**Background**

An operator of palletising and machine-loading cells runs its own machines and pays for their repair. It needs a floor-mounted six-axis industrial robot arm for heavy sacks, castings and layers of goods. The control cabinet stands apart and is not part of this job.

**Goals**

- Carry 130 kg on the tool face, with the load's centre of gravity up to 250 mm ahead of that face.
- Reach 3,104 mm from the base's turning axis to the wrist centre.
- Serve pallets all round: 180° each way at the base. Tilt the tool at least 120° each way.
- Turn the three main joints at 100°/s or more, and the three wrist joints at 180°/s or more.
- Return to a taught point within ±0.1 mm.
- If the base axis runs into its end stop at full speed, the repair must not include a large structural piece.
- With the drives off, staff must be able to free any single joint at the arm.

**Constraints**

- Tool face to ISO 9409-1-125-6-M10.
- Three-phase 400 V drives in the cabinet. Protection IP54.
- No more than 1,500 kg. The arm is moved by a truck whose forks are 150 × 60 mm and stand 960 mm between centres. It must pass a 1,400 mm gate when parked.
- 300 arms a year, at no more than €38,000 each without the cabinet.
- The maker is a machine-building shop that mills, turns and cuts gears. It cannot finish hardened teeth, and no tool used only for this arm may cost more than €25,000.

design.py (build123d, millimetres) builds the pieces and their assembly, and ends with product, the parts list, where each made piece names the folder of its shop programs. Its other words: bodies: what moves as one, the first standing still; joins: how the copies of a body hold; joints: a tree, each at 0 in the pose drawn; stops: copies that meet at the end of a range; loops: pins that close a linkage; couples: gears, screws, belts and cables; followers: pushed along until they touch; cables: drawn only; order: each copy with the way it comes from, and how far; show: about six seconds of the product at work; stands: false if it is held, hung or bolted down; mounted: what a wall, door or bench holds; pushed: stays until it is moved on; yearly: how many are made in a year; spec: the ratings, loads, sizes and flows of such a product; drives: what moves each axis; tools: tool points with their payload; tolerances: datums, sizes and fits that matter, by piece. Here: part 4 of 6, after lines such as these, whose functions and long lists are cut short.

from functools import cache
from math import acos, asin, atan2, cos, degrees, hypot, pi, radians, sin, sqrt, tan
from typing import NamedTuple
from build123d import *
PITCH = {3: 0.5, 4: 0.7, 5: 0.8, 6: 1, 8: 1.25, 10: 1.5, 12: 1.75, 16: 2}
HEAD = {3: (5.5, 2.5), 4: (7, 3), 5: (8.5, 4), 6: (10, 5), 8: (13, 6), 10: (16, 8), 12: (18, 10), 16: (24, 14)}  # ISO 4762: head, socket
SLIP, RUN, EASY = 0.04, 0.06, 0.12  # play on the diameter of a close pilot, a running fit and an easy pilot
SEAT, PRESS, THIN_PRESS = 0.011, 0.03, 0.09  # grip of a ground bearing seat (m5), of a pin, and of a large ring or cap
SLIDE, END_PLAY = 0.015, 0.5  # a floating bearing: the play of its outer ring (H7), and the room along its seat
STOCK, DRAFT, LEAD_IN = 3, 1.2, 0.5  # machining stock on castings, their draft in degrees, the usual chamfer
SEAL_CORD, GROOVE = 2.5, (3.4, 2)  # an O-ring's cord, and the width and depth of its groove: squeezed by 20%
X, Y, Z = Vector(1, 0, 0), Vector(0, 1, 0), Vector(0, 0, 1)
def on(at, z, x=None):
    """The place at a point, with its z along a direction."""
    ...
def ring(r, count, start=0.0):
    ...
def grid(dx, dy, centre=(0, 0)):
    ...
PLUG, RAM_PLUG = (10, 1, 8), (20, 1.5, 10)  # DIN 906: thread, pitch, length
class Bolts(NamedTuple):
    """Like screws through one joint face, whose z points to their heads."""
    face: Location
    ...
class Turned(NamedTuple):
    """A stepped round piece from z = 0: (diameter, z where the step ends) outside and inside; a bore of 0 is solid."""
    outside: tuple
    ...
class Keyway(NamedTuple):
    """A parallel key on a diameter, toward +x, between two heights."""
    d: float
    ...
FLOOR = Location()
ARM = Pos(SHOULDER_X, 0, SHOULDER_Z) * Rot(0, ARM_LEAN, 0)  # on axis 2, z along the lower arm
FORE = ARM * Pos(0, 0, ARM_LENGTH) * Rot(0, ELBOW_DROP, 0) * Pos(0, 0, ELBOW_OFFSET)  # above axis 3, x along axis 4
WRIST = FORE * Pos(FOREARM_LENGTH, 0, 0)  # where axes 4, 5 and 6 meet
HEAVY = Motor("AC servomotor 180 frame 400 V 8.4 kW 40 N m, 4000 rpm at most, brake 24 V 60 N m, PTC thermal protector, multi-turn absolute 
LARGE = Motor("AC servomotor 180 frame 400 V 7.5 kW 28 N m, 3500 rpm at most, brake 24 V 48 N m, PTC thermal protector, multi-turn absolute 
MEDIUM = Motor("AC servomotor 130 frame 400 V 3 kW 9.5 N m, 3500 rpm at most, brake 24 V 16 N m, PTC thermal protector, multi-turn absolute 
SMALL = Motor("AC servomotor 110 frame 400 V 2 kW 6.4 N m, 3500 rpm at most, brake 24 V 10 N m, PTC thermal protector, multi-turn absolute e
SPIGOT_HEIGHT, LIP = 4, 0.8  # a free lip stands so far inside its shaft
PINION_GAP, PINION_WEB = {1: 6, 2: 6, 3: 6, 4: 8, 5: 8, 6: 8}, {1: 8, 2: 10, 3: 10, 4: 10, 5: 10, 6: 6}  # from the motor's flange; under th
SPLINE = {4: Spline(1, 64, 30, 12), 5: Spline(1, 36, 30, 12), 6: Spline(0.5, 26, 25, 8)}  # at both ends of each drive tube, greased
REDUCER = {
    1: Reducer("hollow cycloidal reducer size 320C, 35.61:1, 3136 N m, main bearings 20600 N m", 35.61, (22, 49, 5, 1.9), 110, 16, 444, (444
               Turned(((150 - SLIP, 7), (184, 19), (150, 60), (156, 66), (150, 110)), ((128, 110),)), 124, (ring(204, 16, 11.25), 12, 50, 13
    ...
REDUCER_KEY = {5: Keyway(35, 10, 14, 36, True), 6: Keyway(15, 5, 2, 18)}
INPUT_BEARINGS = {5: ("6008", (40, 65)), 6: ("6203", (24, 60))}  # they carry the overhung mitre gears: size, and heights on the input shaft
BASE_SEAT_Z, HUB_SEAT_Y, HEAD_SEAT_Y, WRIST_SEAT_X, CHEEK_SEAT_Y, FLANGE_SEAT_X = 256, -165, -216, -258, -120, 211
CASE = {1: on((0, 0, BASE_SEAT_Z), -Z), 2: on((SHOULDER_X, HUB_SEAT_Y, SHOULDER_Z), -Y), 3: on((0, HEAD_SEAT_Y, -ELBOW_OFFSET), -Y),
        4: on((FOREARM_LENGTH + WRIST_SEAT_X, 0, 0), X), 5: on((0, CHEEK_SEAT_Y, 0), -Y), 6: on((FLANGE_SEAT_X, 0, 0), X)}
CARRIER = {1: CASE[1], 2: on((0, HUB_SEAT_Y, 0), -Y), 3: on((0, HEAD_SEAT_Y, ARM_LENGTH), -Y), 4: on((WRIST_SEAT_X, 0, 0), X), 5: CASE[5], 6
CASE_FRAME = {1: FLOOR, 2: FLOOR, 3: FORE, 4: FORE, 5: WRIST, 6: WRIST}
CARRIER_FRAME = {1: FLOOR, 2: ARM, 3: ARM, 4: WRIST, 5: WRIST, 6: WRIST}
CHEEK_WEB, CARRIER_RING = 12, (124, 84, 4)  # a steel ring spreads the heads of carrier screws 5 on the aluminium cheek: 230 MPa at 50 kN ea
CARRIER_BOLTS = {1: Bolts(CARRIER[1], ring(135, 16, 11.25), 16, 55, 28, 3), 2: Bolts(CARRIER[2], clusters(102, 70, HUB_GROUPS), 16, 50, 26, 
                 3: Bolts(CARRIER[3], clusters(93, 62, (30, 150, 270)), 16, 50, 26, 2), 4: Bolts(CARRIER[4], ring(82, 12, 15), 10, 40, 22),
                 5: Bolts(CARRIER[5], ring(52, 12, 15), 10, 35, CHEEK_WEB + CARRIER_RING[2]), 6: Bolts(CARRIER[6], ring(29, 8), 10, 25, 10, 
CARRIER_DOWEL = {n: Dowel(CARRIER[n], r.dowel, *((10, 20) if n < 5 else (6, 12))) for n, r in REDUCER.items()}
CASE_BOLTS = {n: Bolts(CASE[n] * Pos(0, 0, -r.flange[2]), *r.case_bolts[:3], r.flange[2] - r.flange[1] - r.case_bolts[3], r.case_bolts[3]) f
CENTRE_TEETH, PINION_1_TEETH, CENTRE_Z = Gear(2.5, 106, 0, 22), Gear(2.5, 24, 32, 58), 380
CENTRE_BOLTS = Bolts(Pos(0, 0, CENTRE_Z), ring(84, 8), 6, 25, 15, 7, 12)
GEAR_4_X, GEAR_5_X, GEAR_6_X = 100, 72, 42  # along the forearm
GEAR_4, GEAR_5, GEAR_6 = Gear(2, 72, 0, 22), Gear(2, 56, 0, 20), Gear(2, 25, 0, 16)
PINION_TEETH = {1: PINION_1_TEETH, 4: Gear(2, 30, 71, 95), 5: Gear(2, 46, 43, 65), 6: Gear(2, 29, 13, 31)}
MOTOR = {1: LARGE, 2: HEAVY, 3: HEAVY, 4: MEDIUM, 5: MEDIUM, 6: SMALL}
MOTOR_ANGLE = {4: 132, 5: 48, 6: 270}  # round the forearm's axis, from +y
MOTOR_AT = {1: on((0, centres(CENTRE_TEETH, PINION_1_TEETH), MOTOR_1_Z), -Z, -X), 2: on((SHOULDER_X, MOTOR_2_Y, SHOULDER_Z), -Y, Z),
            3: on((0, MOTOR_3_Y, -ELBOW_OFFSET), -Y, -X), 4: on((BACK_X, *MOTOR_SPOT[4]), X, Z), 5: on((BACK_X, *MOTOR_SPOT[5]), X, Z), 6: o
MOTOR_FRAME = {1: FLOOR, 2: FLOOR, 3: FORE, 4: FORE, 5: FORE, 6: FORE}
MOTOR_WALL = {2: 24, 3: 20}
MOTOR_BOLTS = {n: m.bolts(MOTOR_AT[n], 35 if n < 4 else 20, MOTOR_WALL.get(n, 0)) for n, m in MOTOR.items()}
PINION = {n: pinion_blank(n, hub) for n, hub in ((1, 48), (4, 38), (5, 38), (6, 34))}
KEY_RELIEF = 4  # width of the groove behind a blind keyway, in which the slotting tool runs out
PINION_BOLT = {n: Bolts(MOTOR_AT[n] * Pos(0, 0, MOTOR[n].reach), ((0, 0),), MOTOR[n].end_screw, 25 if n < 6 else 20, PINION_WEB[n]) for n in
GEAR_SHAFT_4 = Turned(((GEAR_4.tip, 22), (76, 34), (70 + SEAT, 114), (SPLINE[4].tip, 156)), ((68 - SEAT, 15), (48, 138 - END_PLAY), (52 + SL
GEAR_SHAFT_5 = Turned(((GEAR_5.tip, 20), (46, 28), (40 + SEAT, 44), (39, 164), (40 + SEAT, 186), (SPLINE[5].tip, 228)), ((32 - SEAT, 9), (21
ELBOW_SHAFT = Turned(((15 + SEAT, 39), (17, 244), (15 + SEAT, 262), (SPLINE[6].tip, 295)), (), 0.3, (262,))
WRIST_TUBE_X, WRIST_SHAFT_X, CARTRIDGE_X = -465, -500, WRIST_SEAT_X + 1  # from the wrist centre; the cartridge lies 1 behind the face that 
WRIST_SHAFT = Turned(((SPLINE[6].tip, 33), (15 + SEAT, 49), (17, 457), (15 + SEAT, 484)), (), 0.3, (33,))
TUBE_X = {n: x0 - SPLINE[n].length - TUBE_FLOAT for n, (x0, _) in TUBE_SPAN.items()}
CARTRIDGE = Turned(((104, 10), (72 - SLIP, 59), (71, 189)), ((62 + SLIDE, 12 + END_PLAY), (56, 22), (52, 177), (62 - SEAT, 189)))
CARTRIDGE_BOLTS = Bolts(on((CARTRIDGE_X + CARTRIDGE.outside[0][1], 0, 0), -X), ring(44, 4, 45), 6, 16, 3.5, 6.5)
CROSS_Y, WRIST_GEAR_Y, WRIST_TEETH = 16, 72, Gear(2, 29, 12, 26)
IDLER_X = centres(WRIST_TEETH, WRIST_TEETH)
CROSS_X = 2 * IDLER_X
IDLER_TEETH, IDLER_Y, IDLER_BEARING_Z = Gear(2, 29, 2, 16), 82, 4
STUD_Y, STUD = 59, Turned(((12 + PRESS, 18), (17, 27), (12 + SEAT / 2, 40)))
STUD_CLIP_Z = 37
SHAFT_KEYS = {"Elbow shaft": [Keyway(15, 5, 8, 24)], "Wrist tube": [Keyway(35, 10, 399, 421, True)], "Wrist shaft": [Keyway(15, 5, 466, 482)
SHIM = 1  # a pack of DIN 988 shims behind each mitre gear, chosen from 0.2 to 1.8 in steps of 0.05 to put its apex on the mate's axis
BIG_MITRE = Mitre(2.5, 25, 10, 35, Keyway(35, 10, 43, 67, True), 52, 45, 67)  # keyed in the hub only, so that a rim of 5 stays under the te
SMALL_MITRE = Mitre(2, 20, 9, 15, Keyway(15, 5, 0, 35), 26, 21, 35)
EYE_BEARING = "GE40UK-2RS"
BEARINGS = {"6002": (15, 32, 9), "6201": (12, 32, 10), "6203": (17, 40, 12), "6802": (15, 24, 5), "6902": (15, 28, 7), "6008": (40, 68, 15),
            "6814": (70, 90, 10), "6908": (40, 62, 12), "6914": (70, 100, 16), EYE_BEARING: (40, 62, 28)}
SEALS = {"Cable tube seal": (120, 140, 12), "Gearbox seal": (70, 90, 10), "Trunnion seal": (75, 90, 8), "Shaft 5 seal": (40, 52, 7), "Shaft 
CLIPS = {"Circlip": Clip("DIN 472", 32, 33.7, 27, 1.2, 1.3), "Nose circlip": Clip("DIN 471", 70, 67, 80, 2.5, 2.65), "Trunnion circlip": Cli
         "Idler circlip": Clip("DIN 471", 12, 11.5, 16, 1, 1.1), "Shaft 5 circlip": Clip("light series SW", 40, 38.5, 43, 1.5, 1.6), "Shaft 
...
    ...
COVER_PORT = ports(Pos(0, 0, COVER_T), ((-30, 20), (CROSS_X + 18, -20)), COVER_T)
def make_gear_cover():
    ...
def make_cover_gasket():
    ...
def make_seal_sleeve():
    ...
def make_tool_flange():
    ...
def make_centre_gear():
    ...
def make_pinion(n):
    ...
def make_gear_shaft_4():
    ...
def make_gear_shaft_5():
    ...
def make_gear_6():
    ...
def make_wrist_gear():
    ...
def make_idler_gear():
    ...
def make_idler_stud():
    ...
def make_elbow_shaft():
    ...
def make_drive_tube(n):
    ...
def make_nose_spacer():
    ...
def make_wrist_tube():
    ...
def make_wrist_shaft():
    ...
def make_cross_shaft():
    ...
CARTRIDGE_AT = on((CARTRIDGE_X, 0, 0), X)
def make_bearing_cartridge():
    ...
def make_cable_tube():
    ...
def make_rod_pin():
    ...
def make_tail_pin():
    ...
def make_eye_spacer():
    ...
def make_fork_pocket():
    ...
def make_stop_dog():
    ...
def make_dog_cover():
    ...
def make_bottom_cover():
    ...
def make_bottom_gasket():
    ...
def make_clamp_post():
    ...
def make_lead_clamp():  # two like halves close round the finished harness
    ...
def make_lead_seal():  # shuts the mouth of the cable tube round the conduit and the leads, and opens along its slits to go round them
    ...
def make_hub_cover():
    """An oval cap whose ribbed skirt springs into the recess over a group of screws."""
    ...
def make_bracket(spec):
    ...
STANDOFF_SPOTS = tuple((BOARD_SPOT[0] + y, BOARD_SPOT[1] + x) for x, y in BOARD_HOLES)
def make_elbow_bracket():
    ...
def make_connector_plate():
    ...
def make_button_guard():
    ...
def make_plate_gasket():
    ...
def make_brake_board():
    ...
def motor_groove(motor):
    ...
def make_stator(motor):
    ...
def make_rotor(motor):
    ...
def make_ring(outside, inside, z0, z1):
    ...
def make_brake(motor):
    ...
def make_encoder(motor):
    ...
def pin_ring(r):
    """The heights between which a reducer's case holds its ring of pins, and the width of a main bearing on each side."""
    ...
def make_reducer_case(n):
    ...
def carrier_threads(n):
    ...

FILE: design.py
def make_reducer_carrier(n):
    r = REDUCER[n]
    (z0, z1, _), rim = pin_ring(r), (r.carrier - SLIP) / 2
    with BuildPart() as carrier:
        spin([(r.bore / 2, 0), (rim - LEAD_IN, 0), (rim, -LEAD_IN), (rim, z1 + RUN), (rim - 2.02, z1 + RUN), (rim - 2.02, z0 - RUN), (rim, z0 - RUN), (rim, -r.length), (r.bore / 2, -r.length)])
        start = 0
        for d, end in r.input.outside:
            disc(Pos(0, 0, r.input_z), d + RUN, start - RUN, end + RUN, Mode.SUBTRACT)
            start = end
        if n == 5:
            disc(FLOOR, BIG_MITRE.hub + 4, -r.length, CHEEK_SEAT_Y + BIG_MITRE.shoulder + 1, Mode.SUBTRACT)
        size, heights = INPUT_BEARINGS.get(n, (None, ()))
        for z in heights:
            disc(Pos(0, 0, r.input_z), BEARINGS[size][1], z, z + BEARINGS[size][2], Mode.SUBTRACT)
        drill(carrier_threads(n), CARRIER_DOWEL[n].hole(-1).seen_from(CARRIER[n]))
    return carrier.part


CENTRE_THREADS = CENTRE_BOLTS.tapped().seen_from(CASE[1] * Pos(0, 0, REDUCER[1].input_z))


def make_reducer_input(n):
    with BuildPart() as gear:
        spin(REDUCER[n].input.profile())
        if n == 1:
            drill(CENTRE_THREADS)
        elif n == 4:
            cut_spline(*SPLINE[4].on_end(REDUCER[4].input, -1))
        elif n in REDUCER_KEY:
            cut_key_slots([REDUCER_KEY[n]])
        else:
            cut_keyways(Keyway(HEAVY.shaft, HEAVY.key, 0, HEAVY.reach - PINION_GAP[n]))
    return gear.part


def make_input_bearing(n):
    d, outside, width = BEARINGS[INPUT_BEARINGS[n][0]]
    return make_ring(outside, d + RUN / 2, RUN / 2, width - RUN / 2)


def make_main_bearing(n):
    return make_ring(REDUCER[n].race, REDUCER[n].carrier + RUN - SLIP, 0, pin_ring(REDUCER[n])[2])


def make_reducer_seal(n):
    return make_lip_seal(REDUCER[n].carrier - SLIP, REDUCER[n].race, 6)


@cache
def make_mitre_gear(m):
    cone = m.module * m.teeth / sqrt(2)
    point = lambda along, up: ((along + up) / sqrt(2), (along - up) / sqrt(2))  # radius and z of a place on the pitch cone, and above it
    toe = (cone - m.face) / cone
    root = point(cone, -1.5 * m.module)
    front = point(cone * toe, -1.5 * m.module * toe)
    equivalent = m.teeth * sqrt(2)
    side = [(r * cos(radians(180 / equivalent - a)) - cone, r * sin(radians(180 / equivalent - a))) for r, a in flank(m.module, equivalent, 0.2)]
    side.append((side[-1][0] + 1, side[-1][1] + 0.6))
    gap = [Vector(point(cone, up)[0], way * y, point(cone, up)[1]) for way in (1, -1) for up, y in side[::way]]
    with BuildPart() as gear:
        spin([(m.bore / 2, front[1] + 1), (front[0] - 1, front[1] + 1), point(cone * toe, m.module * toe * 0.95), point(cone, m.module * 0.95), root, (m.hub / 2, root[1] + 2), (m.hub / 2, m.back - 1), (m.boss / 2, m.back - 1),
              (m.boss / 2, m.back), (m.bore / 2, m.back)])
        tool = Solid.make_loft([Wire.make_polygon([p * f for p in gap]) for f in (toe - 0.05, 1.05)], True)
        with PolarLocations(0, m.teeth, 180 / m.teeth):
            add(tool, mode=Mode.SUBTRACT)
        cut_keyways(m.key)
        if m.key.z0:
            disc(FLOOR, round(2 * hypot(m.key.roof, m.key.width / 2) + 1), m.key.z0 - KEY_RELIEF, m.key.z0, Mode.SUBTRACT)
    return gear.part


def make_shim_pack(m):
    return make_ring(m.boss, m.bore + EASY, 0, SHIM)


def balancer_eye(z, shank):
    d, width = BALANCER_EYE
    place = on((0, 0, z), X, Z)
    prism([(0, 0, d / 2), (shank, 0, 28)], place, -width / 2, width / 2)
    disc(place, BEARINGS[EYE_BEARING][1], -width, width, Mode.SUBTRACT)


def make_balancer_barrel():
    d, z0, z1 = PISTON
    with BuildPart() as barrel:
        spin(BALANCER_BARREL)
        balancer_eye(0, BALANCER_BARREL[0][1] - 10)
        disc(FLOOR, d + RUN, z0 + BALANCER_STROKE[0], z1 + BALANCER_STROKE[1], Mode.SUBTRACT)
        disc(FLOOR, BALANCER_ROD_D + RUN, z1, BALANCER_BARREL[-1][1], Mode.SUBTRACT)
        disc(on((0, -60, 270), -Y), 12, 0, 18)  # filling valve
        block((-3, 3), (-86, -68), BALANCER_BAND, Rot(0, 0, -30))  # ear of the band that clamps the sleeve
    return barrel.part


def make_balancer_rod():
    with BuildPart() as rod:
        disc(FLOOR, *PISTON)
        disc(FLOOR, BALANCER_ROD_D, PISTON[2], BALANCER_SPAN.length - 70)
        balancer_eye(BALANCER_SPAN.length, -64)
    return rod.part


# ---------------------------------------------------------------- standard parts
@cache
def make_screw(d, length):
    head, socket = HEAD[d]
    with BuildPart() as screw:
        spin([(0, -length), (d / 2 - 0.6, -length), (d / 2, 0.6 - length), (d / 2, 0), (head / 2, 0), (head / 2, 0.9 * d), (0.45 * head, d), (0, d)])
        prism([(*p, 0) for p in ring(socket / sqrt(3), 6)], FLOOR, 0.45 * d, d, mode=Mode.SUBTRACT)
    return screw.part


def make_locating_pin(d, length):
    """A shank that is pressed in, and a head that slides into the other piece."""
    return make_turned(Turned(((d + PRESS, length / 2), (d - SLIP / 2, length)), (), d / 10))


@cache
def make_dowel(d, length):
    """A locating pin whose head bears only across the radius of its flange."""
    with BuildPart() as pin:
        add(make_locating_pin(d, length))
        for a in (30, 150, 210, 330):
            block((0.36 * d, d), (-d, d), (length / 2, length), Rot(0, 0, a), Mode.SUBTRACT)
    return pin.part


@cache
def make_key(width, height, length):
    with BuildPart() as key:
        prism(slot(length, width), FLOOR, 0, height)
    return key.part


def raceway(size, play=0):
    """(radius, z) along the inner ring's shoulders and the groove in which the balls run."""
    d, outside, width = BEARINGS[size]
    shoulder, groove = d / 2 + 0.16 * (outside - d) + play, d / 2 + 0.11 * (outside - d) + play
    return [(shoulder, 0.3 * width + play), (groove, 0.3 * width + play), (groove, 0.7 * width - play), (shoulder, 0.7 * width - play)]


@cache
def make_inner_ring(size):
    (d, _, width), race = BEARINGS[size], raceway(size)
    with BuildPart() as inner:
        spin([(d / 2, 0), (race[0][0], 0), *race, (race[0][0], width), (d / 2, width)])
    return inner.part


@cache
def make_outer_ring(size):
    """The outer ring with its balls and shields."""
    (d, outside, width), race = BEARINGS[size], raceway(size, RUN / 2)
    shield = outside / 2 - 0.16 * (outside - d)
    with BuildPart() as outer:
        spin([(outside / 2, 0), (shield, 0), (shield, 0.3), (race[0][0], 0.3), *race, (race[0][0], width - 0.3), (shield, width - 0.3), (shield, width), (outside / 2, width)])
    return outer.part


def make_lip_seal(d, outside, width):
    r, rim = d / 2, outside / 2
    with BuildPart() as seal:
        spin([(r + 1, 0), (rim, 0), (rim, width), (rim - 1.5, width), (rim - 1.5, 2), (r + 2, 2), (r + 1.5, width - 1), (r - LIP, width - 1), (r - LIP, width - 2)])
    return seal.part


@cache
def make_o_ring(d):
    with BuildPart() as seal:
        Torus((d + SEAL_CORD) / 2, SEAL_CORD / 2)
    return seal.part


def make_circlip(clip):
    with BuildPart() as piece:
        add(make_ring(clip.groove - 0.1 * clip.inside, clip.rim, 0, clip.t))
        block((0, clip.d), (-0.1 * clip.d, 0.1 * clip.d), (0, clip.t), mode=Mode.SUBTRACT)
    return piece.part


@cache
def make_buffer(spec):
    head, height, _, (d, length) = spec
    with BuildPart() as buffer:
        spin([(0, -length), (d / 2 - 0.6, -length), (d / 2, 0.6 - length), (d / 2, 0), (head / 2, 0), (head / 2, 0.8 * height), (head / 2 - 0.2 * height, height), (0, height)])
    return buffer.part


def make_crash_block():
    length, width, height = CRASH_BLOCK
    with BuildPart() as crash_block:
        prism(rectangle(length, width, 0), FLOOR, 0, height)
        chamfer(crash_block.edges().filter_by(Axis.Z).group_by(Axis.X)[-1], CRASH_NOSE)
    return crash_block.part


def make_taper_plug(d, _, length):
    with BuildPart() as plug:
        spin(Turned(((d, length),)).profile(), Pos(0, 0, -length))
        prism([(*p, 0) for p in ring(d / 2 / sqrt(3), 6)], FLOOR, -length / 2, 0, mode=Mode.SUBTRACT)
    return plug.part


def make_set_screw(d, length):
    with BuildPart() as screw:
        spin(Turned(((d, length),), (), 0.1 * d).profile(), Pos(0, 0, -length))
        prism([(*p, 0) for p in ring(d / 2 / sqrt(3), 6)], FLOOR, -0.4 * d, 0, mode=Mode.SUBTRACT)
    return screw.part


def make_dog_point_screw(d, length, point, reach):
    with BuildPart() as screw:
        add(make_set_screw(d, length - reach))
        disc(FLOOR, point, -length, reach - length)
    return screw.part


def make_air_union():
    d, length, _ = AIR_THREAD
    with BuildPart() as union:
        spin([(4, -20), (7, -20), (7, -length), (d / 2, -length), (d / 2, 0), (10.5, 0), (10.5, 8), (7.5, 8), (7.5, 20), (4, 20)])
    return union.part


def make_nut(d, flats, height):
    r, edge = flats / 2, 0.06 * flats
    with BuildPart() as nut:
        prism([(*p, 0) for p in ring(flats / sqrt(3), 6)], FLOOR, 0, height)
        spin([(d / 2, 0), (r - 0.01, 0), (1.2 * r, edge), (1.2 * r, height - edge), (r - 0.01, height), (d / 2, height)], mode=Mode.INTERSECT)
    return nut.part


def make_earth_stud():
    with BuildPart() as stud:
        spin([(0, 0), (3, 0), (3, EARTH_STUD - 0.6), (2.4, EARTH_STUD), (0, EARTH_STUD)])
    return stud.part


def make_earth_lug():
    thickness, offset, height = EARTH_LUG
    with BuildPart() as lug:
        prism([(0, 0, 6), (-offset, 0, 4)], FLOOR, 0, thickness)
        disc(Pos(-offset, 0), 7, 0, height)
        disc(FLOOR, 6.4, 0, thickness, Mode.SUBTRACT)
    return lug.part


def make_conduit_clamp():
    with BuildPart() as clamp:
        prism(rectangle(*CLAMP_FOOT[:2], 5), FLOOR, 0, CLAMP_FOOT[2])
        spin([(0, -CLAMP_RING[1] / 2), (CLAMP_RING[0] / 2, -CLAMP_RING[1] / 2, 4), (CLAMP_RING[0] / 2, CLAMP_RING[1] / 2, 4), (0, CLAMP_RING[1] / 2)], on((0, 0, CLAMP_HEIGHT), X))
        block((-10, 10), (-CLAMP_RING[0] / 2 - 5, CLAMP_RING[0] / 2 + 5), (CLAMP_HEIGHT - 10, CLAMP_HEIGHT + 10))  # hinge and latch
        disc(on((0, 0, CLAMP_HEIGHT), X), CONDUIT + 1, -20, 20, Mode.SUBTRACT)
        drill(Bolts(FLOOR, CLAMP_SPOTS, 6, 0, CLAMP_FOOT[2]).clear())
    return clamp.part


def make_socket(span):
    width, reach, t = SOCKET_LEVER
    with BuildPart() as socket:
        for end in (Rot(0, 0, a) * Pos(span / 2 - 5, 0, 0) for a in (0, 180)):  # a locking lever, swung open, on its two pegs
            prism(rectangle(2 * reach, width, t), end, 16, 26)
            prism(rectangle(2 * reach, width - 2 * t, 1, (-t, 0)), end, 16, 26, mode=Mode.SUBTRACT)
            disc(end * on((6 - reach, 0, 21), Y), 6, -width / 2, width / 2)
        prism(rectangle(span + 10, SOCKET_WIDTH, 4), FLOOR, 0, SOCKET_FLANGE_T)
        prism(rectangle(span - 10, SOCKET_WIDTH, 5), FLOOR, SOCKET_FLANGE_T, 28)
        prism(rectangle(span - 19, SOCKET_CUTOUT - 2, 3), FLOOR, -18, 0)
        prism(rectangle(span - 19, SOCKET_CUTOUT - 1, 3), FLOOR, 14, 28, mode=Mode.SUBTRACT)
        drill(Bolts(FLOOR, grid(span, SOCKET_ROWS), 4, 0, SOCKET_FLANGE_T).clear())
    return socket.part


def make_button():
    d, length, _ = BUTTON_THREAD
    with BuildPart() as button:
        spin([(0, -19), (3, -19), (3, -length), (d / 2, -length), (d / 2, 0), (7, 0), (7, 9), (6, 9), (6, 3), (2, 3), (2, 8), (0, 8)])
    return button.part


def make_standoff():
    return make_ring(STANDOFF[0], 3, 0, STANDOFF[1])


# ---------------------------------------------------------------- where things stand
def turned_by(place, angle):
    return place * Rot(0, 0, angle)


def meshed(angle, gear, mate, way):
    """The turn of a mate that lies that way from a gear, so that their teeth mesh."""
    return way + 180 + 180 / mate.teeth - (angle - way) * gear.teeth / mate.teeth


def mitred(angle, gear):
    return 180 / gear.teeth - angle


def rotor_place(n):
    """A motor's rotor, turned so that its pinion meshes with a gear whose first tooth stands at 0."""
    if n not in PINION:
        return MOTOR_FRAME[n] * MOTOR_AT[n]
    gear, frame, way = {1: (CENTRE_TEETH, on((0, 0, 0), -Z), 270), 4: (GEAR_4, END, MOTOR_ANGLE[4]), 5: (GEAR_5, END, MOTOR_ANGLE[5]), 6: (GEAR_6, END, MOTOR_ANGLE[6])}[n]
    return MOTOR_FRAME[n] * Pos(MOTOR_AT[n].position) * turned_by(frame, meshed(0, gear, PINION_TEETH[n], way))


def along_forearm(x):
    return FORE * END * Pos(0, 0, x)


def along_wrist(x):
    return WRIST * END * Pos(0, 0, x)


STATOR = {n: MOTOR_FRAME[n] * MOTOR_AT[n] for n in MOTOR}
ROTOR = {n: rotor_place(n) for n in MOTOR}
UNIT = {n: CASE_FRAME[n] * CASE[n] for n in REDUCER}
CROSS_TURN = 180 + mitred(0, SMALL_MITRE)
IDLER_TURN = meshed(CROSS_TURN, WRIST_TEETH, IDLER_TEETH, 0)
FRONT_TURN = meshed(IDLER_TURN, IDLER_TEETH, WRIST_TEETH, 0)
CROSS = [WRIST * turned_by(ALONG_Y, CROSS_TURN), WRIST * turned_by(ALONG_Y * Pos(CROSS_X, 0, 0), FRONT_TURN)]
IDLER_AT = WRIST * turned_by(ALONG_Y * Pos(IDLER_X, 0, 0), IDLER_TURN)
IDLER_CLIP_AT = IDLER_AT * Pos(0, 0, IDLER_Y + IDLER_BEARING_Z - CLIPS["Circlip"].t)
SHAFT_MITRE = WRIST * on((0, 0, 0), -X, Y)
MITRE_5 = WRIST * turned_by(on((0, 0, 0), -Y, -X), mitred(180, BIG_MITRE))
MITRE_6 = WRIST * turned_by(on((CROSS_X, 0, 0), X, Y), mitred(FRONT_TURN, SMALL_MITRE))
MITRES = {"Axis 5": (BIG_MITRE, [SHAFT_MITRE, MITRE_5]), "Axis 6": (SMALL_MITRE, [SHAFT_MITRE, *CROSS, MITRE_6])}
INPUT = {1: UNIT[1], 2: turned_by(UNIT[2], 90), 3: turned_by(UNIT[3], 180), 4: UNIT[4], 5: MITRE_5 * Pos(0, 0, -CHEEK_SEAT_Y), 6: MITRE_6 * Pos(0, 0, FLANGE_SEAT_X - CROSS_X)}
SHAFT_AT = {"Gear shaft 4": [along_forearm(GEAR_4_X)], "Gear shaft 5": [along_forearm(GEAR_5_X)], "Elbow shaft": [along_forearm(GEAR_6_X)], "Wrist tube": [along_wrist(WRIST_TUBE_X)],
            "Wrist shaft": [along_wrist(WRIST_SHAFT_X)], "Cross shaft": [p * Pos(0, 0, CROSS_Y) for p in CROSS]}
EYES = [on((TAIL[0], BALANCER_Y, TAIL[1]), Y), ARM * on((ROD_PIN[0], BALANCER_Y, ROD_PIN[1]), Y)]
# name: size, then for each copy its place and the bodies and pieces that hold its inner and its outer ring
BALL_BEARINGS = {
    "Nose bearing": ("6914", [(along_forearm(x), "shaft 4", "Gear shaft 4-1", "forearm", "Forearm-1") for x in (NOSE_SEAT_X, NOSE_SPACER_X + NOSE_SPACER.length)]),
    "Gear 5 bearing": ("6008", [(along_forearm(GEAR_4_X), "shaft 5", "Gear shaft 5-1", "shaft 4", "Gear shaft 4-1")]),
    "Shaft 5 bearing": ("6808", [(along_forearm(GEAR_4_X + GEAR_SHAFT_4.inside[1][1] + END_PLAY), "shaft 5", "Gear shaft 5-1", "shaft 4", "Gear shaft 4-1")]),
    "Gear 6 bearing": ("6002", [(along_forearm(GEAR_5_X), "shaft 6", "Elbow shaft-1", "shaft 5", "Gear shaft 5-1")]),
    "Shaft 6 bearing": ("6802", [(along_forearm(GEAR_6_X + ELBOW_SHAFT.outside[1][1]), "shaft 6", "Elbow shaft-1", "shaft 5", "Gear shaft 5-1"),
                                 (along_wrist(WRIST_SHAFT_X + WRIST_SHAFT.outside[1][1] - BEARINGS["6802"][2]), "shaft 6", "Wrist shaft-1", "shaft 5", "Wrist tube-1")]),
    "Cartridge bearing": ("6908", [(along_wrist(x), "shaft 5", "Wrist tube-1", "wrist", "Bearing cartridge-1") for x in (CARTRIDGE_X, -BIG_MITRE.shoulder - BEARINGS["6908"][2])]),
    "Wrist shaft bearing": ("6902", [(along_wrist(-SMALL_MITRE.shoulder - BEARINGS["6902"][2]), "shaft 6", "Wrist shaft-1", "shaft 5", "Wrist tube-1")]),
    "Cross shaft bearing": ("6002", [(CROSS[k] * Pos(0, 0, y), f"cross shaft {k + 1}", f"Cross shaft-{k + 1}", *seat)
                                     for k, seat in enumerate((("wrist", "Wrist body-1"), ("swing", "Swing housing-1"))) for y in (SMALL_MITRE.shoulder, WRIST_GEAR_Y - 9)]),
    "Idler bearing": ("6201", [(IDLER_AT * Pos(0, 0, IDLER_Y + IDLER_BEARING_Z), "swing", "Idler stud-1", "idler", "Idler gear-1")]),
    "Trunnion bearing": ("6814", [(WRIST * ALONG_Y * Pos(0, 0, TRUNNION[0][1]), "wrist", "Wrist body-1", "swing", "Swing housing-1")]),
    "Eye bearing": (EYE_BEARING, [(EYES[0] * Pos(0, 0, -14), "turret", "Tail pin-1", "balancer", "Balancer barrel-1"), (EYES[1] * Pos(0, 0, -14), "lower arm", "Rod pin-1", "balancer rod", "Balancer rod-1")]),
}
FLOATING = {"Shaft 5 bearing": (1,), "Shaft 6 bearing": (1, 2), "Cartridge bearing": (1,), "Trunnion bearing": (1,)}  # the copies whose outer ring slides in its bore
# name: for each copy its place, with the lip toward the oil, and the piece and body that hold it
SHAFT_SEALS = {
    "Shaft 5 seal": [(along_forearm(GEAR_4_X + GEAR_SHAFT_4.length) * Rot(180, 0, 0), "Gear shaft 4-1", "shaft 4"),
                     (UNIT[4] * Pos(0, 0, REDUCER[4].input_z + REDUCER[4].input.inside[0][1]), "Reducer 4 input gear-1", "shaft 4")],
    "Shaft 6 seal": [(along_forearm(GEAR_5_X + GEAR_SHAFT_5.length) * Rot(180, 0, 0), "Gear shaft 5-1", "shaft 5"), (along_wrist(WRIST_TUBE_X), "Wrist tube-1", "shaft 5")],
    "Cartridge seal": [(along_wrist(CARTRIDGE_X + CARTRIDGE.inside[1][1] - SEALS["Cartridge seal"][2]), "Bearing cartridge-1", "wrist")]}
SHAFT_BODIES = {"Gear shaft 4": ["shaft 4"], "Gear shaft 5": ["shaft 5"], "Elbow shaft": ["shaft 6"], "Wrist tube": ["shaft 5"], "Wrist shaft": ["shaft 6"], "Cross shaft": ["cross shaft 1", "cross shaft 2"]}
PARALLEL_KEYS, SHAFT_RINGS = {}, {}  # name: for each copy its place, shaft and body
for shaft, places in SHAFT_AT.items():
    for k, place in enumerate(places):
        for key in SHAFT_KEYS.get(shaft, ()):
            PARALLEL_KEYS.setdefault(key.name, []).append((place * key.seat(), f"{shaft}-{k + 1}", SHAFT_BODIES[shaft][k]))
        for name, z, side in SHAFT_CLIPS.get(shaft, ()):
            SHAFT_RINGS.setdefault(name, []).append((place * Pos(0, 0, z - CLIPS[name].t * (side < 0)), f"{shaft}-{k + 1}", SHAFT_BODIES[shaft][k]))
for n, key in REDUCER_KEY.items():
    PARALLEL_KEYS[key.name].append((INPUT[n] * Pos(0, 0, REDUCER[n].input_z) * key.seat(), f"Reducer {n} input gear-1", f"input {n}"))
CASE_BODY = {1: "turret", 2: "turret", 3: "forearm", 4: "forearm", 5: "wrist", 6: "swing"}

CARRIER_BODY = {1: "base", 2: "lower arm", 3: "lower arm", 4: "wrist", 5: "swing", 6: "flange"}
INPUT_BODY = {1: "centre gear", 2: "rotor 2", 3: "rotor 3", 4: "shaft 4", 5: "input 5", 6: "input 6"}
MOTOR_BODY = {1: "turret", 2: "turret", 3: "forearm", 4: "forearm", 5: "forearm", 6: "forearm"}
CLAMP_AT = [f * Pos(0, 0, POST.length) for f in POST_FACES] + [ARM * CLAMP_FACES["arm"], ARM * CLAMP_FACES["head"], FORE * CLAMP_FACES["elbow"], BASE_CLAMP_BOLTS.face]
YELLOW, BLACK, PAINTED_CASES = "#f7b117 paint", "black paint", (2, 4, 5, 6)
MOTOR_SCREW = {n: f"Motor screw {n}" + ", thread sealant" * (n in MOTOR_WALL) for n in MOTOR}  # two sets go through into oil
EARTHED = {"Base": (FLOOR, "base"), "Turret": (FLOOR, "turret"), "Elbow": (FORE, "forearm")}
SCREWS = {  # name: its groups of screws, their body, and the paint that they get with it
    **{f"Case screw {n}": ([CASE_BOLTS[n].moved(CASE_FRAME[n])], CASE_BODY[n], YELLOW if n in PAINTED_CASES else None) for n in REDUCER},
    **{f"Carrier screw {n}" + ", thread lock" * (n == 5): ([CARRIER_BOLTS[n].moved(CARRIER_FRAME[n])], CARRIER_BODY[n], YELLOW if n in (3, 4) else None) for n in REDUCER},
    **{MOTOR_SCREW[n]: ([MOTOR_BOLTS[n].moved(MOTOR_FRAME[n])], MOTOR_BODY[n], None) for n in MOTOR},
    **{f"Pinion screw {n}, thread lock": ([PINION_BOLT[n].moved(MOTOR_FRAME[n])], f"rotor {n}", None) for n in MOTOR},
    "Centre gear screw, thread lock": ([CENTRE_BOLTS], "centre gear", None), "Cable tube screw": ([CABLE_TUBE_BOLTS], "base", None), "Dog cover screw, thread lock": ([DOG_COVER_BOLTS], "base", None),
    "Bottom screw, thread lock": ([BOTTOM_BOLTS], "base", None), "Guard screw": ([GUARD_BOLTS], "base", None),
    "Pocket screw, thread lock": (list(POCKET_BOLTS.values()), "turret", None), "Tail pin screw, thread lock": ([TAIL_PIN_BOLTS], "turret", YELLOW), "Rod pin screw, thread lock": ([ROD_PIN_BOLTS.moved(ARM)], "lower arm", YELLOW),
    "Forearm screw": ([FOREARM_BOLTS.moved(FORE)], "forearm", YELLOW), "Cartridge screw, thread lock": ([CARTRIDGE_BOLTS.moved(WRIST)], "wrist", None), "Cheek screw, thread lock": ([CHEEK_BOLTS.moved(WRIST)], "swing", None),
    "Cover screw, thread lock": ([COVER_BOLTS.moved(WRIST)], "swing", YELLOW), "Post screw, thread lock": (POST_BOLTS, "turret", None),
    "Arm bracket screw, thread lock": ([ARM_BRACKET_BOLTS.moved(ARM), HEAD_BRACKET_BOLTS.moved(ARM)], "lower arm", YELLOW), "Elbow bracket screw, thread lock": ([ELBOW_BRACKET_BOLTS.moved(FORE)], "forearm", YELLOW),
    "Arm clamp screw, thread lock": ([CLAMP_BOLTS[k].moved(ARM) for k in ("arm", "head")], "lower arm", None), "Elbow clamp screw, thread lock": ([CLAMP_BOLTS["elbow"].moved(FORE)], "forearm", None),
    "Plate screw, thread lock": ([PLATE_BOLTS], "base", None), "Socket screw, thread lock": ([SOCKET_BOLTS.moved(PANEL)], "base", None), "Base clamp screw, thread lock": ([BASE_CLAMP_BOLTS], "base", None), "Board screw": ([BOARD_BOLTS], "base", None),
    "Lead clamp screw, thread lock": ([LEAD_CLAMP_BOLTS], "turret", None), **{f"{link} earth screw": ([EARTH_BOLTS[link].moved(frame)], body, None) for link, (frame, body) in EARTHED.items()},
}
DOWELS = [CARRIER_FRAME[n] * CARRIER_DOWEL[n].seat() for n in (1, 2, 3, 4)] + [FORE * FOREARM_DOWEL.seat(1)]
SMALL_DOWELS = [WRIST * CARRIER_DOWEL[n].seat() for n in (5, 6)]
COVER_AT = WRIST * COVER_BOLTS.face * Pos(0, 0, COVER_GASKET_T)
OIL_PORTS = {"base": ([BASE_PORT], FLOOR, "base"), "turret": ([DECK_PORT, SHOULDER_PORTS], FLOOR, "turret"), "elbow": ([ELBOW_PORTS, GEARBOX_PORTS], FORE, "forearm"),
             "forearm": (FOREARM_PORTS, FORE, "forearm"), "wrist": (WRIST_PORTS, WRIST, "wrist"), "swing": (SWING_PORTS, WRIST, "swing"), "cover": ([COVER_PORT], COVER_AT, "swing")}
PLUGS = [(frame * p, body, piece) for piece, (groups, frame, body) in OIL_PORTS.items() for holes in groups for p in holes.places()]
FACE_SEALS = {"Base O-ring": (FLOOR, BASE_GROOVE), "Cable tube O-ring": (FLOOR, CABLE_TUBE_GROOVE), "Elbow O-ring": (FORE, ELBOW_GROOVE), "Wrist O-ring": (WRIST, WRIST_GROOVE),
              "Cheek O-ring": (WRIST, CHEEK_GROOVE), "Tool flange O-ring": (WRIST * TOOL_FLANGE_AT, TOOL_FLANGE_GROOVE)}
PAD_PLUGS = [FORE * p for holes in FOREARM_BOSS_HOLES if holes.through for p in holes.places(-PAD_PLUG[2])] + [JACK_HOLE.face]
BUFFER_PLACES = {"Shoulder buffer": [ARM * h.face for h in BUFFER_HOLES[2]], "Buffer": [ARM * h.face for h in BUFFER_HOLES[3]]}
NOSE_SCREWS = [FORE * h.face for h in NOSE_SCREW_HOLES]
SLEEVE_SCREWS = [along_wrist(SLEEVE_X) * h.face * Pos(0, 0, SLEEVE_SCREW[1] - h.depth) for h in SLEEVE_HOLES]
UNIONS = [(PANEL * Pos(*spot), PLATE_T) for spot in AIR_SPOTS] + [(FORE * ELBOW_BRACKET_AT * Pos(*spot), BRACKET_T) for spot in ELBOW_AIR_SPOTS]
EARTH_AT = PANEL * Pos(*EARTH_SPOT) * Rot(180, 0, 0)
EARTH_POINTS = [EARTH_AT] + [frame * EARTH_BOLTS[link].face for link, (frame, _) in EARTHED.items()]
POCKETS = [Pos(0, -POCKET_Y - POCKET[0] / 2, POCKET_Z), Pos(0, POCKET_Y + POCKET[0] / 2, POCKET_Z) * Rot(180, 0, 0)]


def each(piece, places):
    return [place * piece for place in places]


def screws(name):
    return [seat * make_screw(b.d, b.length) for b in SCREWS[name][0] for seat in b.seats()]


def keys(name):
    return each(make_key(*map(int, name[4:].split("x"))), [k[0] for k in PARALLEL_KEYS[name]])


def mitre_gears(axis):
    mitre, places = MITRES[axis]
    return each(make_mitre_gear(mitre), places)


def shim_packs(axis):
    mitre, places = MITRES[axis]
    return each(make_shim_pack(mitre), [place * Pos(0, 0, mitre.back) for place in places])


def shaft_rings(name):
    return each(make_circlip(CLIPS[name]), [ring[0] for ring in SHAFT_RINGS[name]])


def shaft_seals(name):
    d, outside, width = SEALS[name]
    return each(make_lip_seal(d, outside + THIN_PRESS, width), [seal[0] for seal in SHAFT_SEALS[name]])


def inner_rings(name):
    return each(make_inner_ring(BALL_BEARINGS[name][0]), [b[0] for b in BALL_BEARINGS[name][1]])


def outer_rings(name):
    return each(make_outer_ring(BALL_BEARINGS[name][0]), [b[0] for b in BALL_BEARINGS[name][1]])


def main_bearings(n):
    z0, z1, width = pin_ring(REDUCER[n])
    return each(make_main_bearing(n), [UNIT[n] * Pos(0, 0, z) for z in (z1, z0 - width)])


def input_bearings(n):
    return each(make_input_bearing(n), [UNIT[n] * Pos(0, 0, REDUCER[n].input_z + z) for z in INPUT_BEARINGS[n][1]])


def reducer_seal(n):
    return UNIT[n] * Pos(0, 0, -REDUCER[n].gap - 1) * Rot(180, 0, 0) * make_reducer_seal(n)


def pilot_seal(n):
    return UNIT[n] * Pos(0, 0, -REDUCER[n].flange[2] - 8) * make_o_ring(REDUCER[n].pilot - 4)


def face_seal(frame, groove):
    return frame * groove.seat() * make_o_ring(groove.d)


def motor_seals(*axes):
    return [face_seal(STATOR[n], motor_groove(MOTOR[n])) for n in axes]


def reducer_input(n):
    return INPUT[n] * Pos(0, 0, REDUCER[n].input_z) * make_reducer_input(n)


def pinion(n):
    return ROTOR[n] * Pos(0, 0, PINION_GAP[n]) * make_pinion(n)


def on_panel(piece, spots):
    return each(piece, [PANEL * Pos(x, y, PLATE_T) for x, y in spots])


def connector(name):
    spot, span = SOCKETS[name]
    return PANEL * Pos(*spot, PLATE_T) * Rot(0, 0, 90) * make_socket(span)


if __name__ == "__main__":
    assembly = Compound(children=[
        FLOOR * make_base(),  # Base-1
        FLOOR * make_turret(),  # Turret-1
        ARM * make_lower_arm(),  # Lower arm-1
        FORE * make_elbow_housing(),  # Elbow housing-1
        FORE * make_forearm(),  # Forearm-1
        WRIST * make_wrist_body(),  # Wrist body-1
        WRIST * make_swing_housing(),  # Swing housing-1
        WRIST * make_wrist_cheek(),  # Wrist cheek-1
        WRIST * CHEEK_TOP * Pos(0, 0, -CHEEK_CAP.length) * make_cheek_cap(),  # Cheek cap-1
        WRIST * CARRIER[5] * Pos(0, 0, CHEEK_WEB) * make_carrier_ring(),  # Carrier ring-1
        WRIST * COVER_BOLTS.face * make_cover_gasket(),  # Cover gasket-1
        COVER_AT * make_gear_cover(),  # Gear cover-1
        along_wrist(SLEEVE_X) * make_seal_sleeve(),  # Seal sleeve-1
        WRIST * TOOL_FLANGE_AT * make_tool_flange(),  # Tool flange-1
        Pos(0, 0, CABLE_TUBE_Z) * make_cable_tube(),  # Cable tube-1
        CENTRE_BOLTS.face * make_centre_gear(),  # Centre gear-1
        pinion(1),  # Pinion 1-1
        pinion(4),  # Pinion 4-1
        pinion(5),  # Pinion 5-1
        pinion(6),  # Pinion 6-1
        along_forearm(GEAR_4_X) * make_gear_shaft_4(),  # Gear shaft 4-1
        along_forearm(GEAR_5_X) * make_gear_shaft_5(),  # Gear shaft 5-1
        along_forearm(GEAR_6_X) * make_gear_6(),  # Gear 6-1
        along_forearm(GEAR_6_X) * make_elbow_shaft(),  # Elbow shaft-1
        along_forearm(NOSE_SPACER_X) * make_nose_spacer(),  # Nose spacer-1
        along_forearm(TUBE_X[4]) * make_drive_tube(4),  # Drive tube 4-1
        along_forearm(TUBE_X[5]) * make_drive_tube(5),  # Drive tube 5-1
        along_forearm(TUBE_X[6]) * make_drive_tube(6),  # Drive tube 6-1
        WRIST * CARTRIDGE_AT * make_bearing_cartridge(),  # Bearing cartridge-1
        along_wrist(WRIST_TUBE_X) * make_wrist_tube(),  # Wrist tube-1
        along_wrist(WRIST_SHAFT_X) * make_wrist_shaft(),  # Wrist shaft-1
        *each(make_cross_shaft(), SHAFT_AT["Cross shaft"]),  # Cross shaft
        *each(make_wrist_gear(), [p * Pos(0, 0, WRIST_GEAR_Y) for p in CROSS]),  # Wrist gear
        IDLER_AT * Pos(0, 0, IDLER_Y) * make_idler_gear(),  # Idler gear-1
        IDLER_AT * Pos(0, 0, STUD_Y) * make_idler_stud(),  # Idler stud-1
        *mitre_gears("Axis 5"),  # Axis 5 mitre gear
        *shim_packs("Axis 5"),  # Axis 5 shim pack
        *mitre_gears("Axis 6"),  # Axis 6 mitre gear
        *shim_packs("Axis 6"),  # Axis 6 shim pack
        BALANCER * make_balancer_barrel(),  # Balancer barrel-1
        BALANCER * make_balancer_rod(),  # Balancer rod-1
        TAIL_PIN_AT * make_tail_pin(),  # Tail pin-1
        ARM * ROD_PIN_AT * make_rod_pin(),  # Rod pin-1
        *each(make_eye_spacer(), [pin * Pos(0, 0, EYE_SPACER_Z - EYE_SPACER.length) for pin in (TAIL_PIN_AT, ARM * ROD_PIN_AT)]),  # Eye spacer
        *each(make_fork_pocket(), POCKETS),  # Fork pocket
        *each(make_hub_cover(), [ARM * p for p in OVAL_PLACES]),  # Hub cover
        DOG_AT * make_stop_dog(),  # Stop dog-1
        *each(make_crash_block(), CRASH_AT),  # Crash block
        DOG_COVER_BOLTS.face * make_dog_cover(),  # Dog cover-1
        BOTTOM_BOLTS.face * make_bottom_gasket(),  # Bottom gasket-1
        BOTTOM_BOLTS.face * Pos(0, 0, GASKET_T) * make_bottom_cover(),  # Bottom cover-1
        *each(make_clamp_post(), [f * Pos(*spot, 0) for f in POST_FACES for spot in CLAMP_SPOTS]),  # Clamp post
        ARM * ARM_BRACKET_AT * make_bracket(ARM_BRACKET),  # Arm bracket-1
        ARM * HEAD_BRACKET_AT * make_bracket(HEAD_BRACKET),  # Head bracket-1
        FORE * ELBOW_BRACKET_AT * make_elbow_bracket(),  # Elbow bracket-1
        *each(make_conduit_clamp(), CLAMP_AT),  # Conduit clamp
        LEAD_CLAMP_BOLTS.face * make_lead_seal(),  # Lead seal-1
        *each(make_lead_clamp(), [LEAD_CLAMP_BOLTS.face * Pos(0, 0, LEAD_SEAL_T) * half for half in (FLOOR, Pos(0, 0, LEAD_CLAMP_T) * Rot(0, 180, 0))]),  # Lead clamp
        *each(make_ring(*WIDE_WASHER[:2], -WIDE_WASHER[2], 0), LEAD_CLAMP_BOLTS.seats()),  # Lead clamp washer
        BOX_FACE * Pos(0, 0, -GASKET_SQUEEZE) * make_plate_gasket(),  # Plate gasket-1
        PANEL * make_connector_plate(),  # Connector plate-1
        BOARD_AT * make_brake_board(),  # Brake board-1
        *each(make_standoff(), [PANEL * Pos(x, y, PLATE_T) * Rot(180, 0, 0) for x, y in STANDOFF_SPOTS]),  # Standoff
        connector("Cabinet connector"),  # Cabinet connector-1
        connector("Wrist motor connector"),  # Wrist motor connector-1
        connector("Signal connector"),  # Signal connector-1
        GUARD_BOLTS.face * Pos(0, 0, GUARD_SPACER[2]) * make_button_guard(),  # Button guard-1
        *each(make_ring(*GUARD_SPACER[:2], 0, GUARD_SPACER[2]), GUARD_BOLTS.tapped().places()),  # Guard spacer
        *on_panel(make_button(), BUTTON_SPOTS),  # Brake release button
        *each(make_nut(8, 13, 4), [PANEL * Pos(*spot) * Rot(180, 0, 0) for spot in BUTTON_SPOTS]),  # Button nut
        EARTH_AT * Pos(0, 0, -PLATE_T) * make_earth_stud(),  # Earth stud-1
        *each(make_ring(11, 6.4, 0, LOCK_WASHER_T), EARTH_POINTS),  # Earth lock washer
        *each(make_earth_lug(), [p * Pos(0, 0, LOCK_WASHER_T) for p in EARTH_POINTS]),  # Earth lug
        EARTH_AT * Pos(0, 0, LOCK_WASHER_T + EARTH_LUG[0]) * make_nut(6, 10, 5.2),  # Earth nut-1
        *each(make_air_union(), [face * Pos(0, 0, wall) for face, wall in UNIONS]),  # Air union
        *each(make_nut(*UNION_NUT), [face * Rot(180, 0, 0) for face, _ in UNIONS]),  # Union nut
        STATOR[1] * make_stator(LARGE),  # Large motor stator-1
        ROTOR[1] * make_rotor(LARGE),  # Large motor rotor-1
        STATOR[1] * make_brake(LARGE),  # Large motor brake-1
        STATOR[1] * make_encoder(LARGE),  # Large motor encoder-1
        *motor_seals(1),  # Large motor O-ring
        *each(make_stator(HEAVY), [STATOR[n] for n in (2, 3)]),  # Heavy motor stator
        *each(make_rotor(HEAVY), [ROTOR[n] for n in (2, 3)]),  # Heavy motor rotor
        *each(make_brake(HEAVY), [STATOR[n] for n in (2, 3)]),  # Heavy motor brake
        *each(make_encoder(HEAVY), [STATOR[n] for n in (2, 3)]),  # Heavy motor encoder
        *motor_seals(2, 3),  # Heavy motor O-ring
        *each(make_stator(MEDIUM), [STATOR[n] for n in (4, 5)]),  # Medium motor stator
        *each(make_rotor(MEDIUM), [ROTOR[n] for n in (4, 5)]),  # Medium motor rotor
        *each(make_brake(MEDIUM), [STATOR[n] for n in (4, 5)]),  # Medium motor brake
        *each(make_encoder(MEDIUM), [STATOR[n] for n in (4, 5)]),  # Medium motor encoder
        *motor_seals(4, 5),  # Medium motor O-ring
        STATOR[6] * make_stator(SMALL),  # Small motor stator-1
        ROTOR[6] * make_rotor(SMALL),  # Small motor rotor-1
        STATOR[6] * make_brake(SMALL),  # Small motor brake-1
        STATOR[6] * make_encoder(SMALL),  # Small motor encoder-1
        *motor_seals(6),  # Small motor O-ring
        UNIT[1] * make_reducer_case(1),  # Reducer 1 case-1
        CARRIER_FRAME[1] * CARRIER[1] * make_reducer_carrier(1),  # Reducer 1 carrier-1
        reducer_input(1),  # Reducer 1 input gear-1
        *main_bearings(1),  # Reducer 1 main bearing
        reducer_seal(1),  # Reducer 1 seal-1
        pilot_seal(1),  # Reducer 1 O-ring-1
        UNIT[2] * make_reducer_case(2),  # Reducer 2 case-1

        CARRIER_FRAME[2] * CARRIER[2] * make_reducer_carrier(2),  # Reducer 2 carrier-1
        reducer_input(2),  # Reducer 2 input gear-1
        *main_bearings(2),  # Reducer 2 main bearing
        reducer_seal(2),  # Reducer 2 seal-1
        pilot_seal(2),  # Reducer 2 O-ring-1
        UNIT[3] * make_reducer_case(3),  # Reducer 3 case-1
        CARRIER_FRAME[3] * CARRIER[3] * make_reducer_carrier(3),  # Reducer 3 carrier-1
        reducer_input(3),  # Reducer 3 input gear-1
        *main_bearings(3),  # Reducer 3 main bearing
        reducer_seal(3),  # Reducer 3 seal-1
        pilot_seal(3),  # Reducer 3 O-ring-1
        UNIT[4] * make_reducer_case(4),  # Reducer 4 case-1
        CARRIER_FRAME[4] * CARRIER[4] * make_reducer_carrier(4),  # Reducer 4 carrier-1
        reducer_input(4),  # Reducer 4 input gear-1
        *main_bearings(4),  # Reducer 4 main bearing
        reducer_seal(4),  # Reducer 4 seal-1
        pilot_seal(4),  # Reducer 4 O-ring-1
        UNIT[5] * make_reducer_case(5),  # Reducer 5 case-1
        CARRIER_FRAME[5] * CARRIER[5] * make_reducer_carrier(5),  # Reducer 5 carrier-1
        reducer_input(5),  # Reducer 5 input gear-1
        *main_bearings(5),  # Reducer 5 main bearing
        *input_bearings(5),  # Reducer 5 input bearing
        reducer_seal(5),  # Reducer 5 seal-1
        pilot_seal(5),  # Reducer 5 O-ring-1
        UNIT[6] * make_reducer_case(6),  # Reducer 6 case-1
        CARRIER_FRAME[6] * CARRIER[6] * make_reducer_carrier(6),  # Reducer 6 carrier-1
        reducer_input(6),  # Reducer 6 input gear-1
        *main_bearings(6),  # Reducer 6 main bearing
        *input_bearings(6),  # Reducer 6 input bearing
        reducer_seal(6),  # Reducer 6 seal-1
        pilot_seal(6),  # Reducer 6 O-ring-1
        *inner_rings("Nose bearing"),  # Nose bearing inner ring
        *outer_rings("Nose bearing"),  # Nose bearing outer ring
        *inner_rings("Gear 5 bearing"),  # Gear 5 bearing inner ring
        *outer_rings("Gear 5 bearing"),  # Gear 5 bearing outer ring
        *inner_rings("Shaft 5 bearing"),  # Shaft 5 bearing inner ring
        *outer_rings("Shaft 5 bearing"),  # Shaft 5 bearing outer ring
        *inner_rings("Gear 6 bearing"),  # Gear 6 bearing inner ring
        *outer_rings("Gear 6 bearing"),  # Gear 6 bearing outer ring
        *inner_rings("Shaft 6 bearing"),  # Shaft 6 bearing inner ring
        *outer_rings("Shaft 6 bearing"),  # Shaft 6 bearing outer ring
        *inner_rings("Cartridge bearing"),  # Cartridge bearing inner ring
        *outer_rings("Cartridge bearing"),  # Cartridge bearing outer ring
        *inner_rings("Wrist shaft bearing"),  # Wrist shaft bearing inner ring
        *outer_rings("Wrist shaft bearing"),  # Wrist shaft bearing outer ring
        *inner_rings("Cross shaft bearing"),  # Cross shaft bearing inner ring
        *outer_rings("Cross shaft bearing"),  # Cross shaft bearing outer ring
        *inner_rings("Idler bearing"),  # Idler bearing inner ring
        *outer_rings("Idler bearing"),  # Idler bearing outer ring
        *inner_rings("Trunnion bearing"),  # Trunnion bearing inner ring
        *outer_rings("Trunnion bearing"),  # Trunnion bearing outer ring
        *inner_rings("Eye bearing"),  # Eye bearing inner ring
        *outer_rings("Eye bearing"),  # Eye bearing outer ring
        TURRET_UNDER_CUTS[2].floor * make_lip_seal(*SEALS["Cable tube seal"]),  # Cable tube seal-1
        *each(make_lip_seal(*SEALS["Gearbox seal"]), [FORE * cuts[-1].floor for cuts in (FOREARM_REAR_CUTS, FOREARM_FRONT_CUTS)]),  # Gearbox seal
        WRIST * ALONG_Y * Pos(0, 0, 54) * make_lip_seal(*SEALS["Trunnion seal"]),  # Trunnion seal-1
        *shaft_seals("Shaft 5 seal"),  # Shaft 5 seal
        *shaft_seals("Shaft 6 seal"),  # Shaft 6 seal
        *shaft_seals("Cartridge seal"),  # Cartridge seal
        face_seal(*FACE_SEALS["Base O-ring"]),  # Base O-ring-1
        face_seal(*FACE_SEALS["Cable tube O-ring"]),  # Cable tube O-ring-1
        face_seal(*FACE_SEALS["Elbow O-ring"]),  # Elbow O-ring-1
        face_seal(*FACE_SEALS["Wrist O-ring"]),  # Wrist O-ring-1
        face_seal(*FACE_SEALS["Cheek O-ring"]),  # Cheek O-ring-1
        face_seal(*FACE_SEALS["Tool flange O-ring"]),  # Tool flange O-ring-1
        *each(make_circlip(CLIPS["Circlip"]), [WRIST * p for p in CROSS_CLIP_AT] + [IDLER_CLIP_AT]),  # Circlip
        *shaft_rings("Nose circlip"),  # Nose circlip
        *shaft_rings("Shaft 5 circlip"),  # Shaft 5 circlip
        *shaft_rings("Shaft 6 circlip"),  # Shaft 6 circlip
        WRIST * TRUNNION_CLIP_AT * make_circlip(CLIPS["Trunnion circlip"]),  # Trunnion circlip-1
        IDLER_AT * Pos(0, 0, STUD_Y + STUD_CLIP_Z) * make_circlip(CLIPS["Idler circlip"]),  # Idler circlip-1
        *keys("Key 10x6x22"),  # Key 10x6x22
        *keys("Key 5x5x16"),  # Key 5x5x16
        *each(make_dowel(10, 20), DOWELS),  # Dowel
        *each(make_dowel(6, 12), SMALL_DOWELS),  # Wrist dowel
        *each(make_locating_pin(*CHEEK_PIN), [WRIST * p for p in CHEEK_PIN_HOLES[-1].places(-CHEEK_PIN[1] / 2)]),  # Cheek pin
        *each(make_buffer(SHOULDER_BUFFER), BUFFER_PLACES["Shoulder buffer"]),  # Shoulder buffer
        *each(make_buffer(BUFFER), BUFFER_PLACES["Buffer"]),  # Buffer
        *each(make_taper_plug(*PLUG), [plug[0] for plug in PLUGS]),  # Oil plug
        WRIST * RAM_HOLE.face * make_taper_plug(*RAM_PLUG),  # Ram plug-1
        *each(make_set_screw(*PAD_PLUG[:2]), PAD_PLUGS),  # Pad plug, thread sealant
        *each(make_dog_point_screw(*NOSE_SCREW), NOSE_SCREWS),  # Nose screw, thread lock
        *each(make_set_screw(*SLEEVE_SCREW), SLEEVE_SCREWS),  # Sleeve screw, thread lock
        *screws("Case screw 1"),  # Case screw 1
        *screws("Case screw 2"),  # Case screw 2
        *screws("Case screw 3"),  # Case screw 3
        *screws("Case screw 4"),  # Case screw 4
        *screws("Case screw 5"),  # Case screw 5
        *screws("Case screw 6"),  # Case screw 6
        *screws("Carrier screw 1"),  # Carrier screw 1
        *screws("Carrier screw 2"),  # Carrier screw 2
        *screws("Carrier screw 3"),  # Carrier screw 3
        *screws("Carrier screw 4"),  # Carrier screw 4
        *screws("Carrier screw 5, thread lock"),  # Carrier screw 5, thread lock
        *screws("Carrier screw 6"),  # Carrier screw 6
        *screws("Motor screw 1"),  # Motor screw 1
        *screws("Motor screw 2, thread sealant"),  # Motor screw 2, thread sealant
        *screws("Motor screw 3, thread sealant"),  # Motor screw 3, thread sealant
        *screws("Motor screw 4"),  # Motor screw 4
        *screws("Motor screw 5"),  # Motor screw 5
        *screws("Motor screw 6"),  # Motor screw 6
        *screws("Pinion screw 1, thread lock"),  # Pinion screw 1, thread lock
        *screws("Pinion screw 2, thread lock"),  # Pinion screw 2, thread lock
        *screws("Pinion screw 3, thread lock"),  # Pinion screw 3, thread lock
        *screws("Pinion screw 4, thread lock"),  # Pinion screw 4, thread lock
        *screws("Pinion screw 5, thread lock"),  # Pinion screw 5, thread lock
        *screws("Pinion screw 6, thread lock"),  # Pinion screw 6, thread lock
        *screws("Centre gear screw, thread lock"),  # Centre gear screw, thread lock
        *screws("Cable tube screw"),  # Cable tube screw
        *screws("Dog cover screw, thread lock"),  # Dog cover screw, thread lock
        *screws("Bottom screw, thread lock"),  # Bottom screw, thread lock
        *screws("Guard screw"),  # Guard screw
        *screws("Pocket screw, thread lock"),  # Pocket screw, thread lock
        *screws("Tail pin screw, thread lock"),  # Tail pin screw, thread lock
        *screws("Rod pin screw, thread lock"),  # Rod pin screw, thread lock
        *screws("Forearm screw"),  # Forearm screw
        *screws("Cartridge screw, thread lock"),  # Cartridge screw, thread lock
        *screws("Cheek screw, thread lock"),  # Cheek screw, thread lock
        *screws("Cover screw, thread lock"),  # Cover screw, thread lock
        *screws("Post screw, thread lock"),  # Post screw, thread lock
        *screws("Arm bracket screw, thread lock"),  # Arm bracket screw, thread lock
        *screws("Elbow bracket screw, thread lock"),  # Elbow bracket screw, thread lock
        *screws("Arm clamp screw, thread lock"),  # Arm clamp screw, thread lock
        *screws("Elbow clamp screw, thread lock"),  # Elbow clamp screw, thread lock
        *screws("Plate screw, thread lock"),  # Plate screw, thread lock
        *screws("Socket screw, thread lock"),  # Socket screw, thread lock
        *screws("Base clamp screw, thread lock"),  # Base clamp screw, thread lock
        *screws("Lead clamp screw, thread lock"),  # Lead clamp screw, thread lock
        *screws("Board screw"),  # Board screw
        *screws("Base earth screw"),  # Base earth screw
        *screws("Turret earth screw"),  # Turret earth screw
        *screws("Elbow earth screw"),  # Elbow earth screw
    ])


# ---------------------------------------------------------------- the product
def copies(name, count=1, first=1):
    return [f"{name}-{k}" for k in range(first, first + count)]


def ones(*names):
    return [f"{name}-1" for name in names]


def screw_copies(name):
    return copies(name, sum(len(b.spots) for b in SCREWS[name][0]))


def point(frame, *at):
    return [round(v, 3) for v in (frame * Pos(*at)).position]


def way(frame, direction):
    return [round(v, 6) for v in (frame * Pos(direction)).position - frame.position]


def made(material, finish):
    return lambda name: {"folder": name.lower().replace(" ", "_"), "material": material, "finish": finish}


def stud(d, length, fine=0):
    return [{"male": True, "d": d, "pitch": fine or PITCH[d], "from": [0, 0, 0], "to": [0, 0, -length]}]


MOTOR_KINDS = {"Large motor": (LARGE, (1,)), "Heavy motor": (HEAVY, (2, 3)), "Medium motor": (MEDIUM, (4, 5)), "Small motor": (SMALL, (6,))}
MOTOR_SHARES = {"stator": 0.68, "rotor": 0.25, "brake": 0.05, "encoder": 0.02}
REDUCER_PARTS = ("case", "carrier", "input gear", "main bearing", "input bearing")
ON_MOTOR = {n: f"Pinion {n}-1" if n in PINION else f"Reducer {n} input gear-1" for n in MOTOR}  # reducers 2 and 3 come with their input gears loose


def motor_part(n, part):
    return next(f"{kind} {part}-{axes.index(n) + 1}" for kind, (_, axes) in MOTOR_KINDS.items() if n in axes)


def motor_parts(n):
    return [motor_part(n, part) for part in MOTOR_SHARES]


def reducer_parts(n):
    parts = ones(*(f"Reducer {n} {part}" for part in ("case", "carrier", "input gear", "seal"))) + copies(f"Reducer {n} main bearing", 2) + copies(f"Reducer {n} input bearing", 2 * (n in INPUT_BEARINGS))
    return [part for part in parts if part != ON_MOTOR[n]]


def rings(name, k=1):
    return [f"{name} inner ring-{k}", f"{name} outer ring-{k}"]
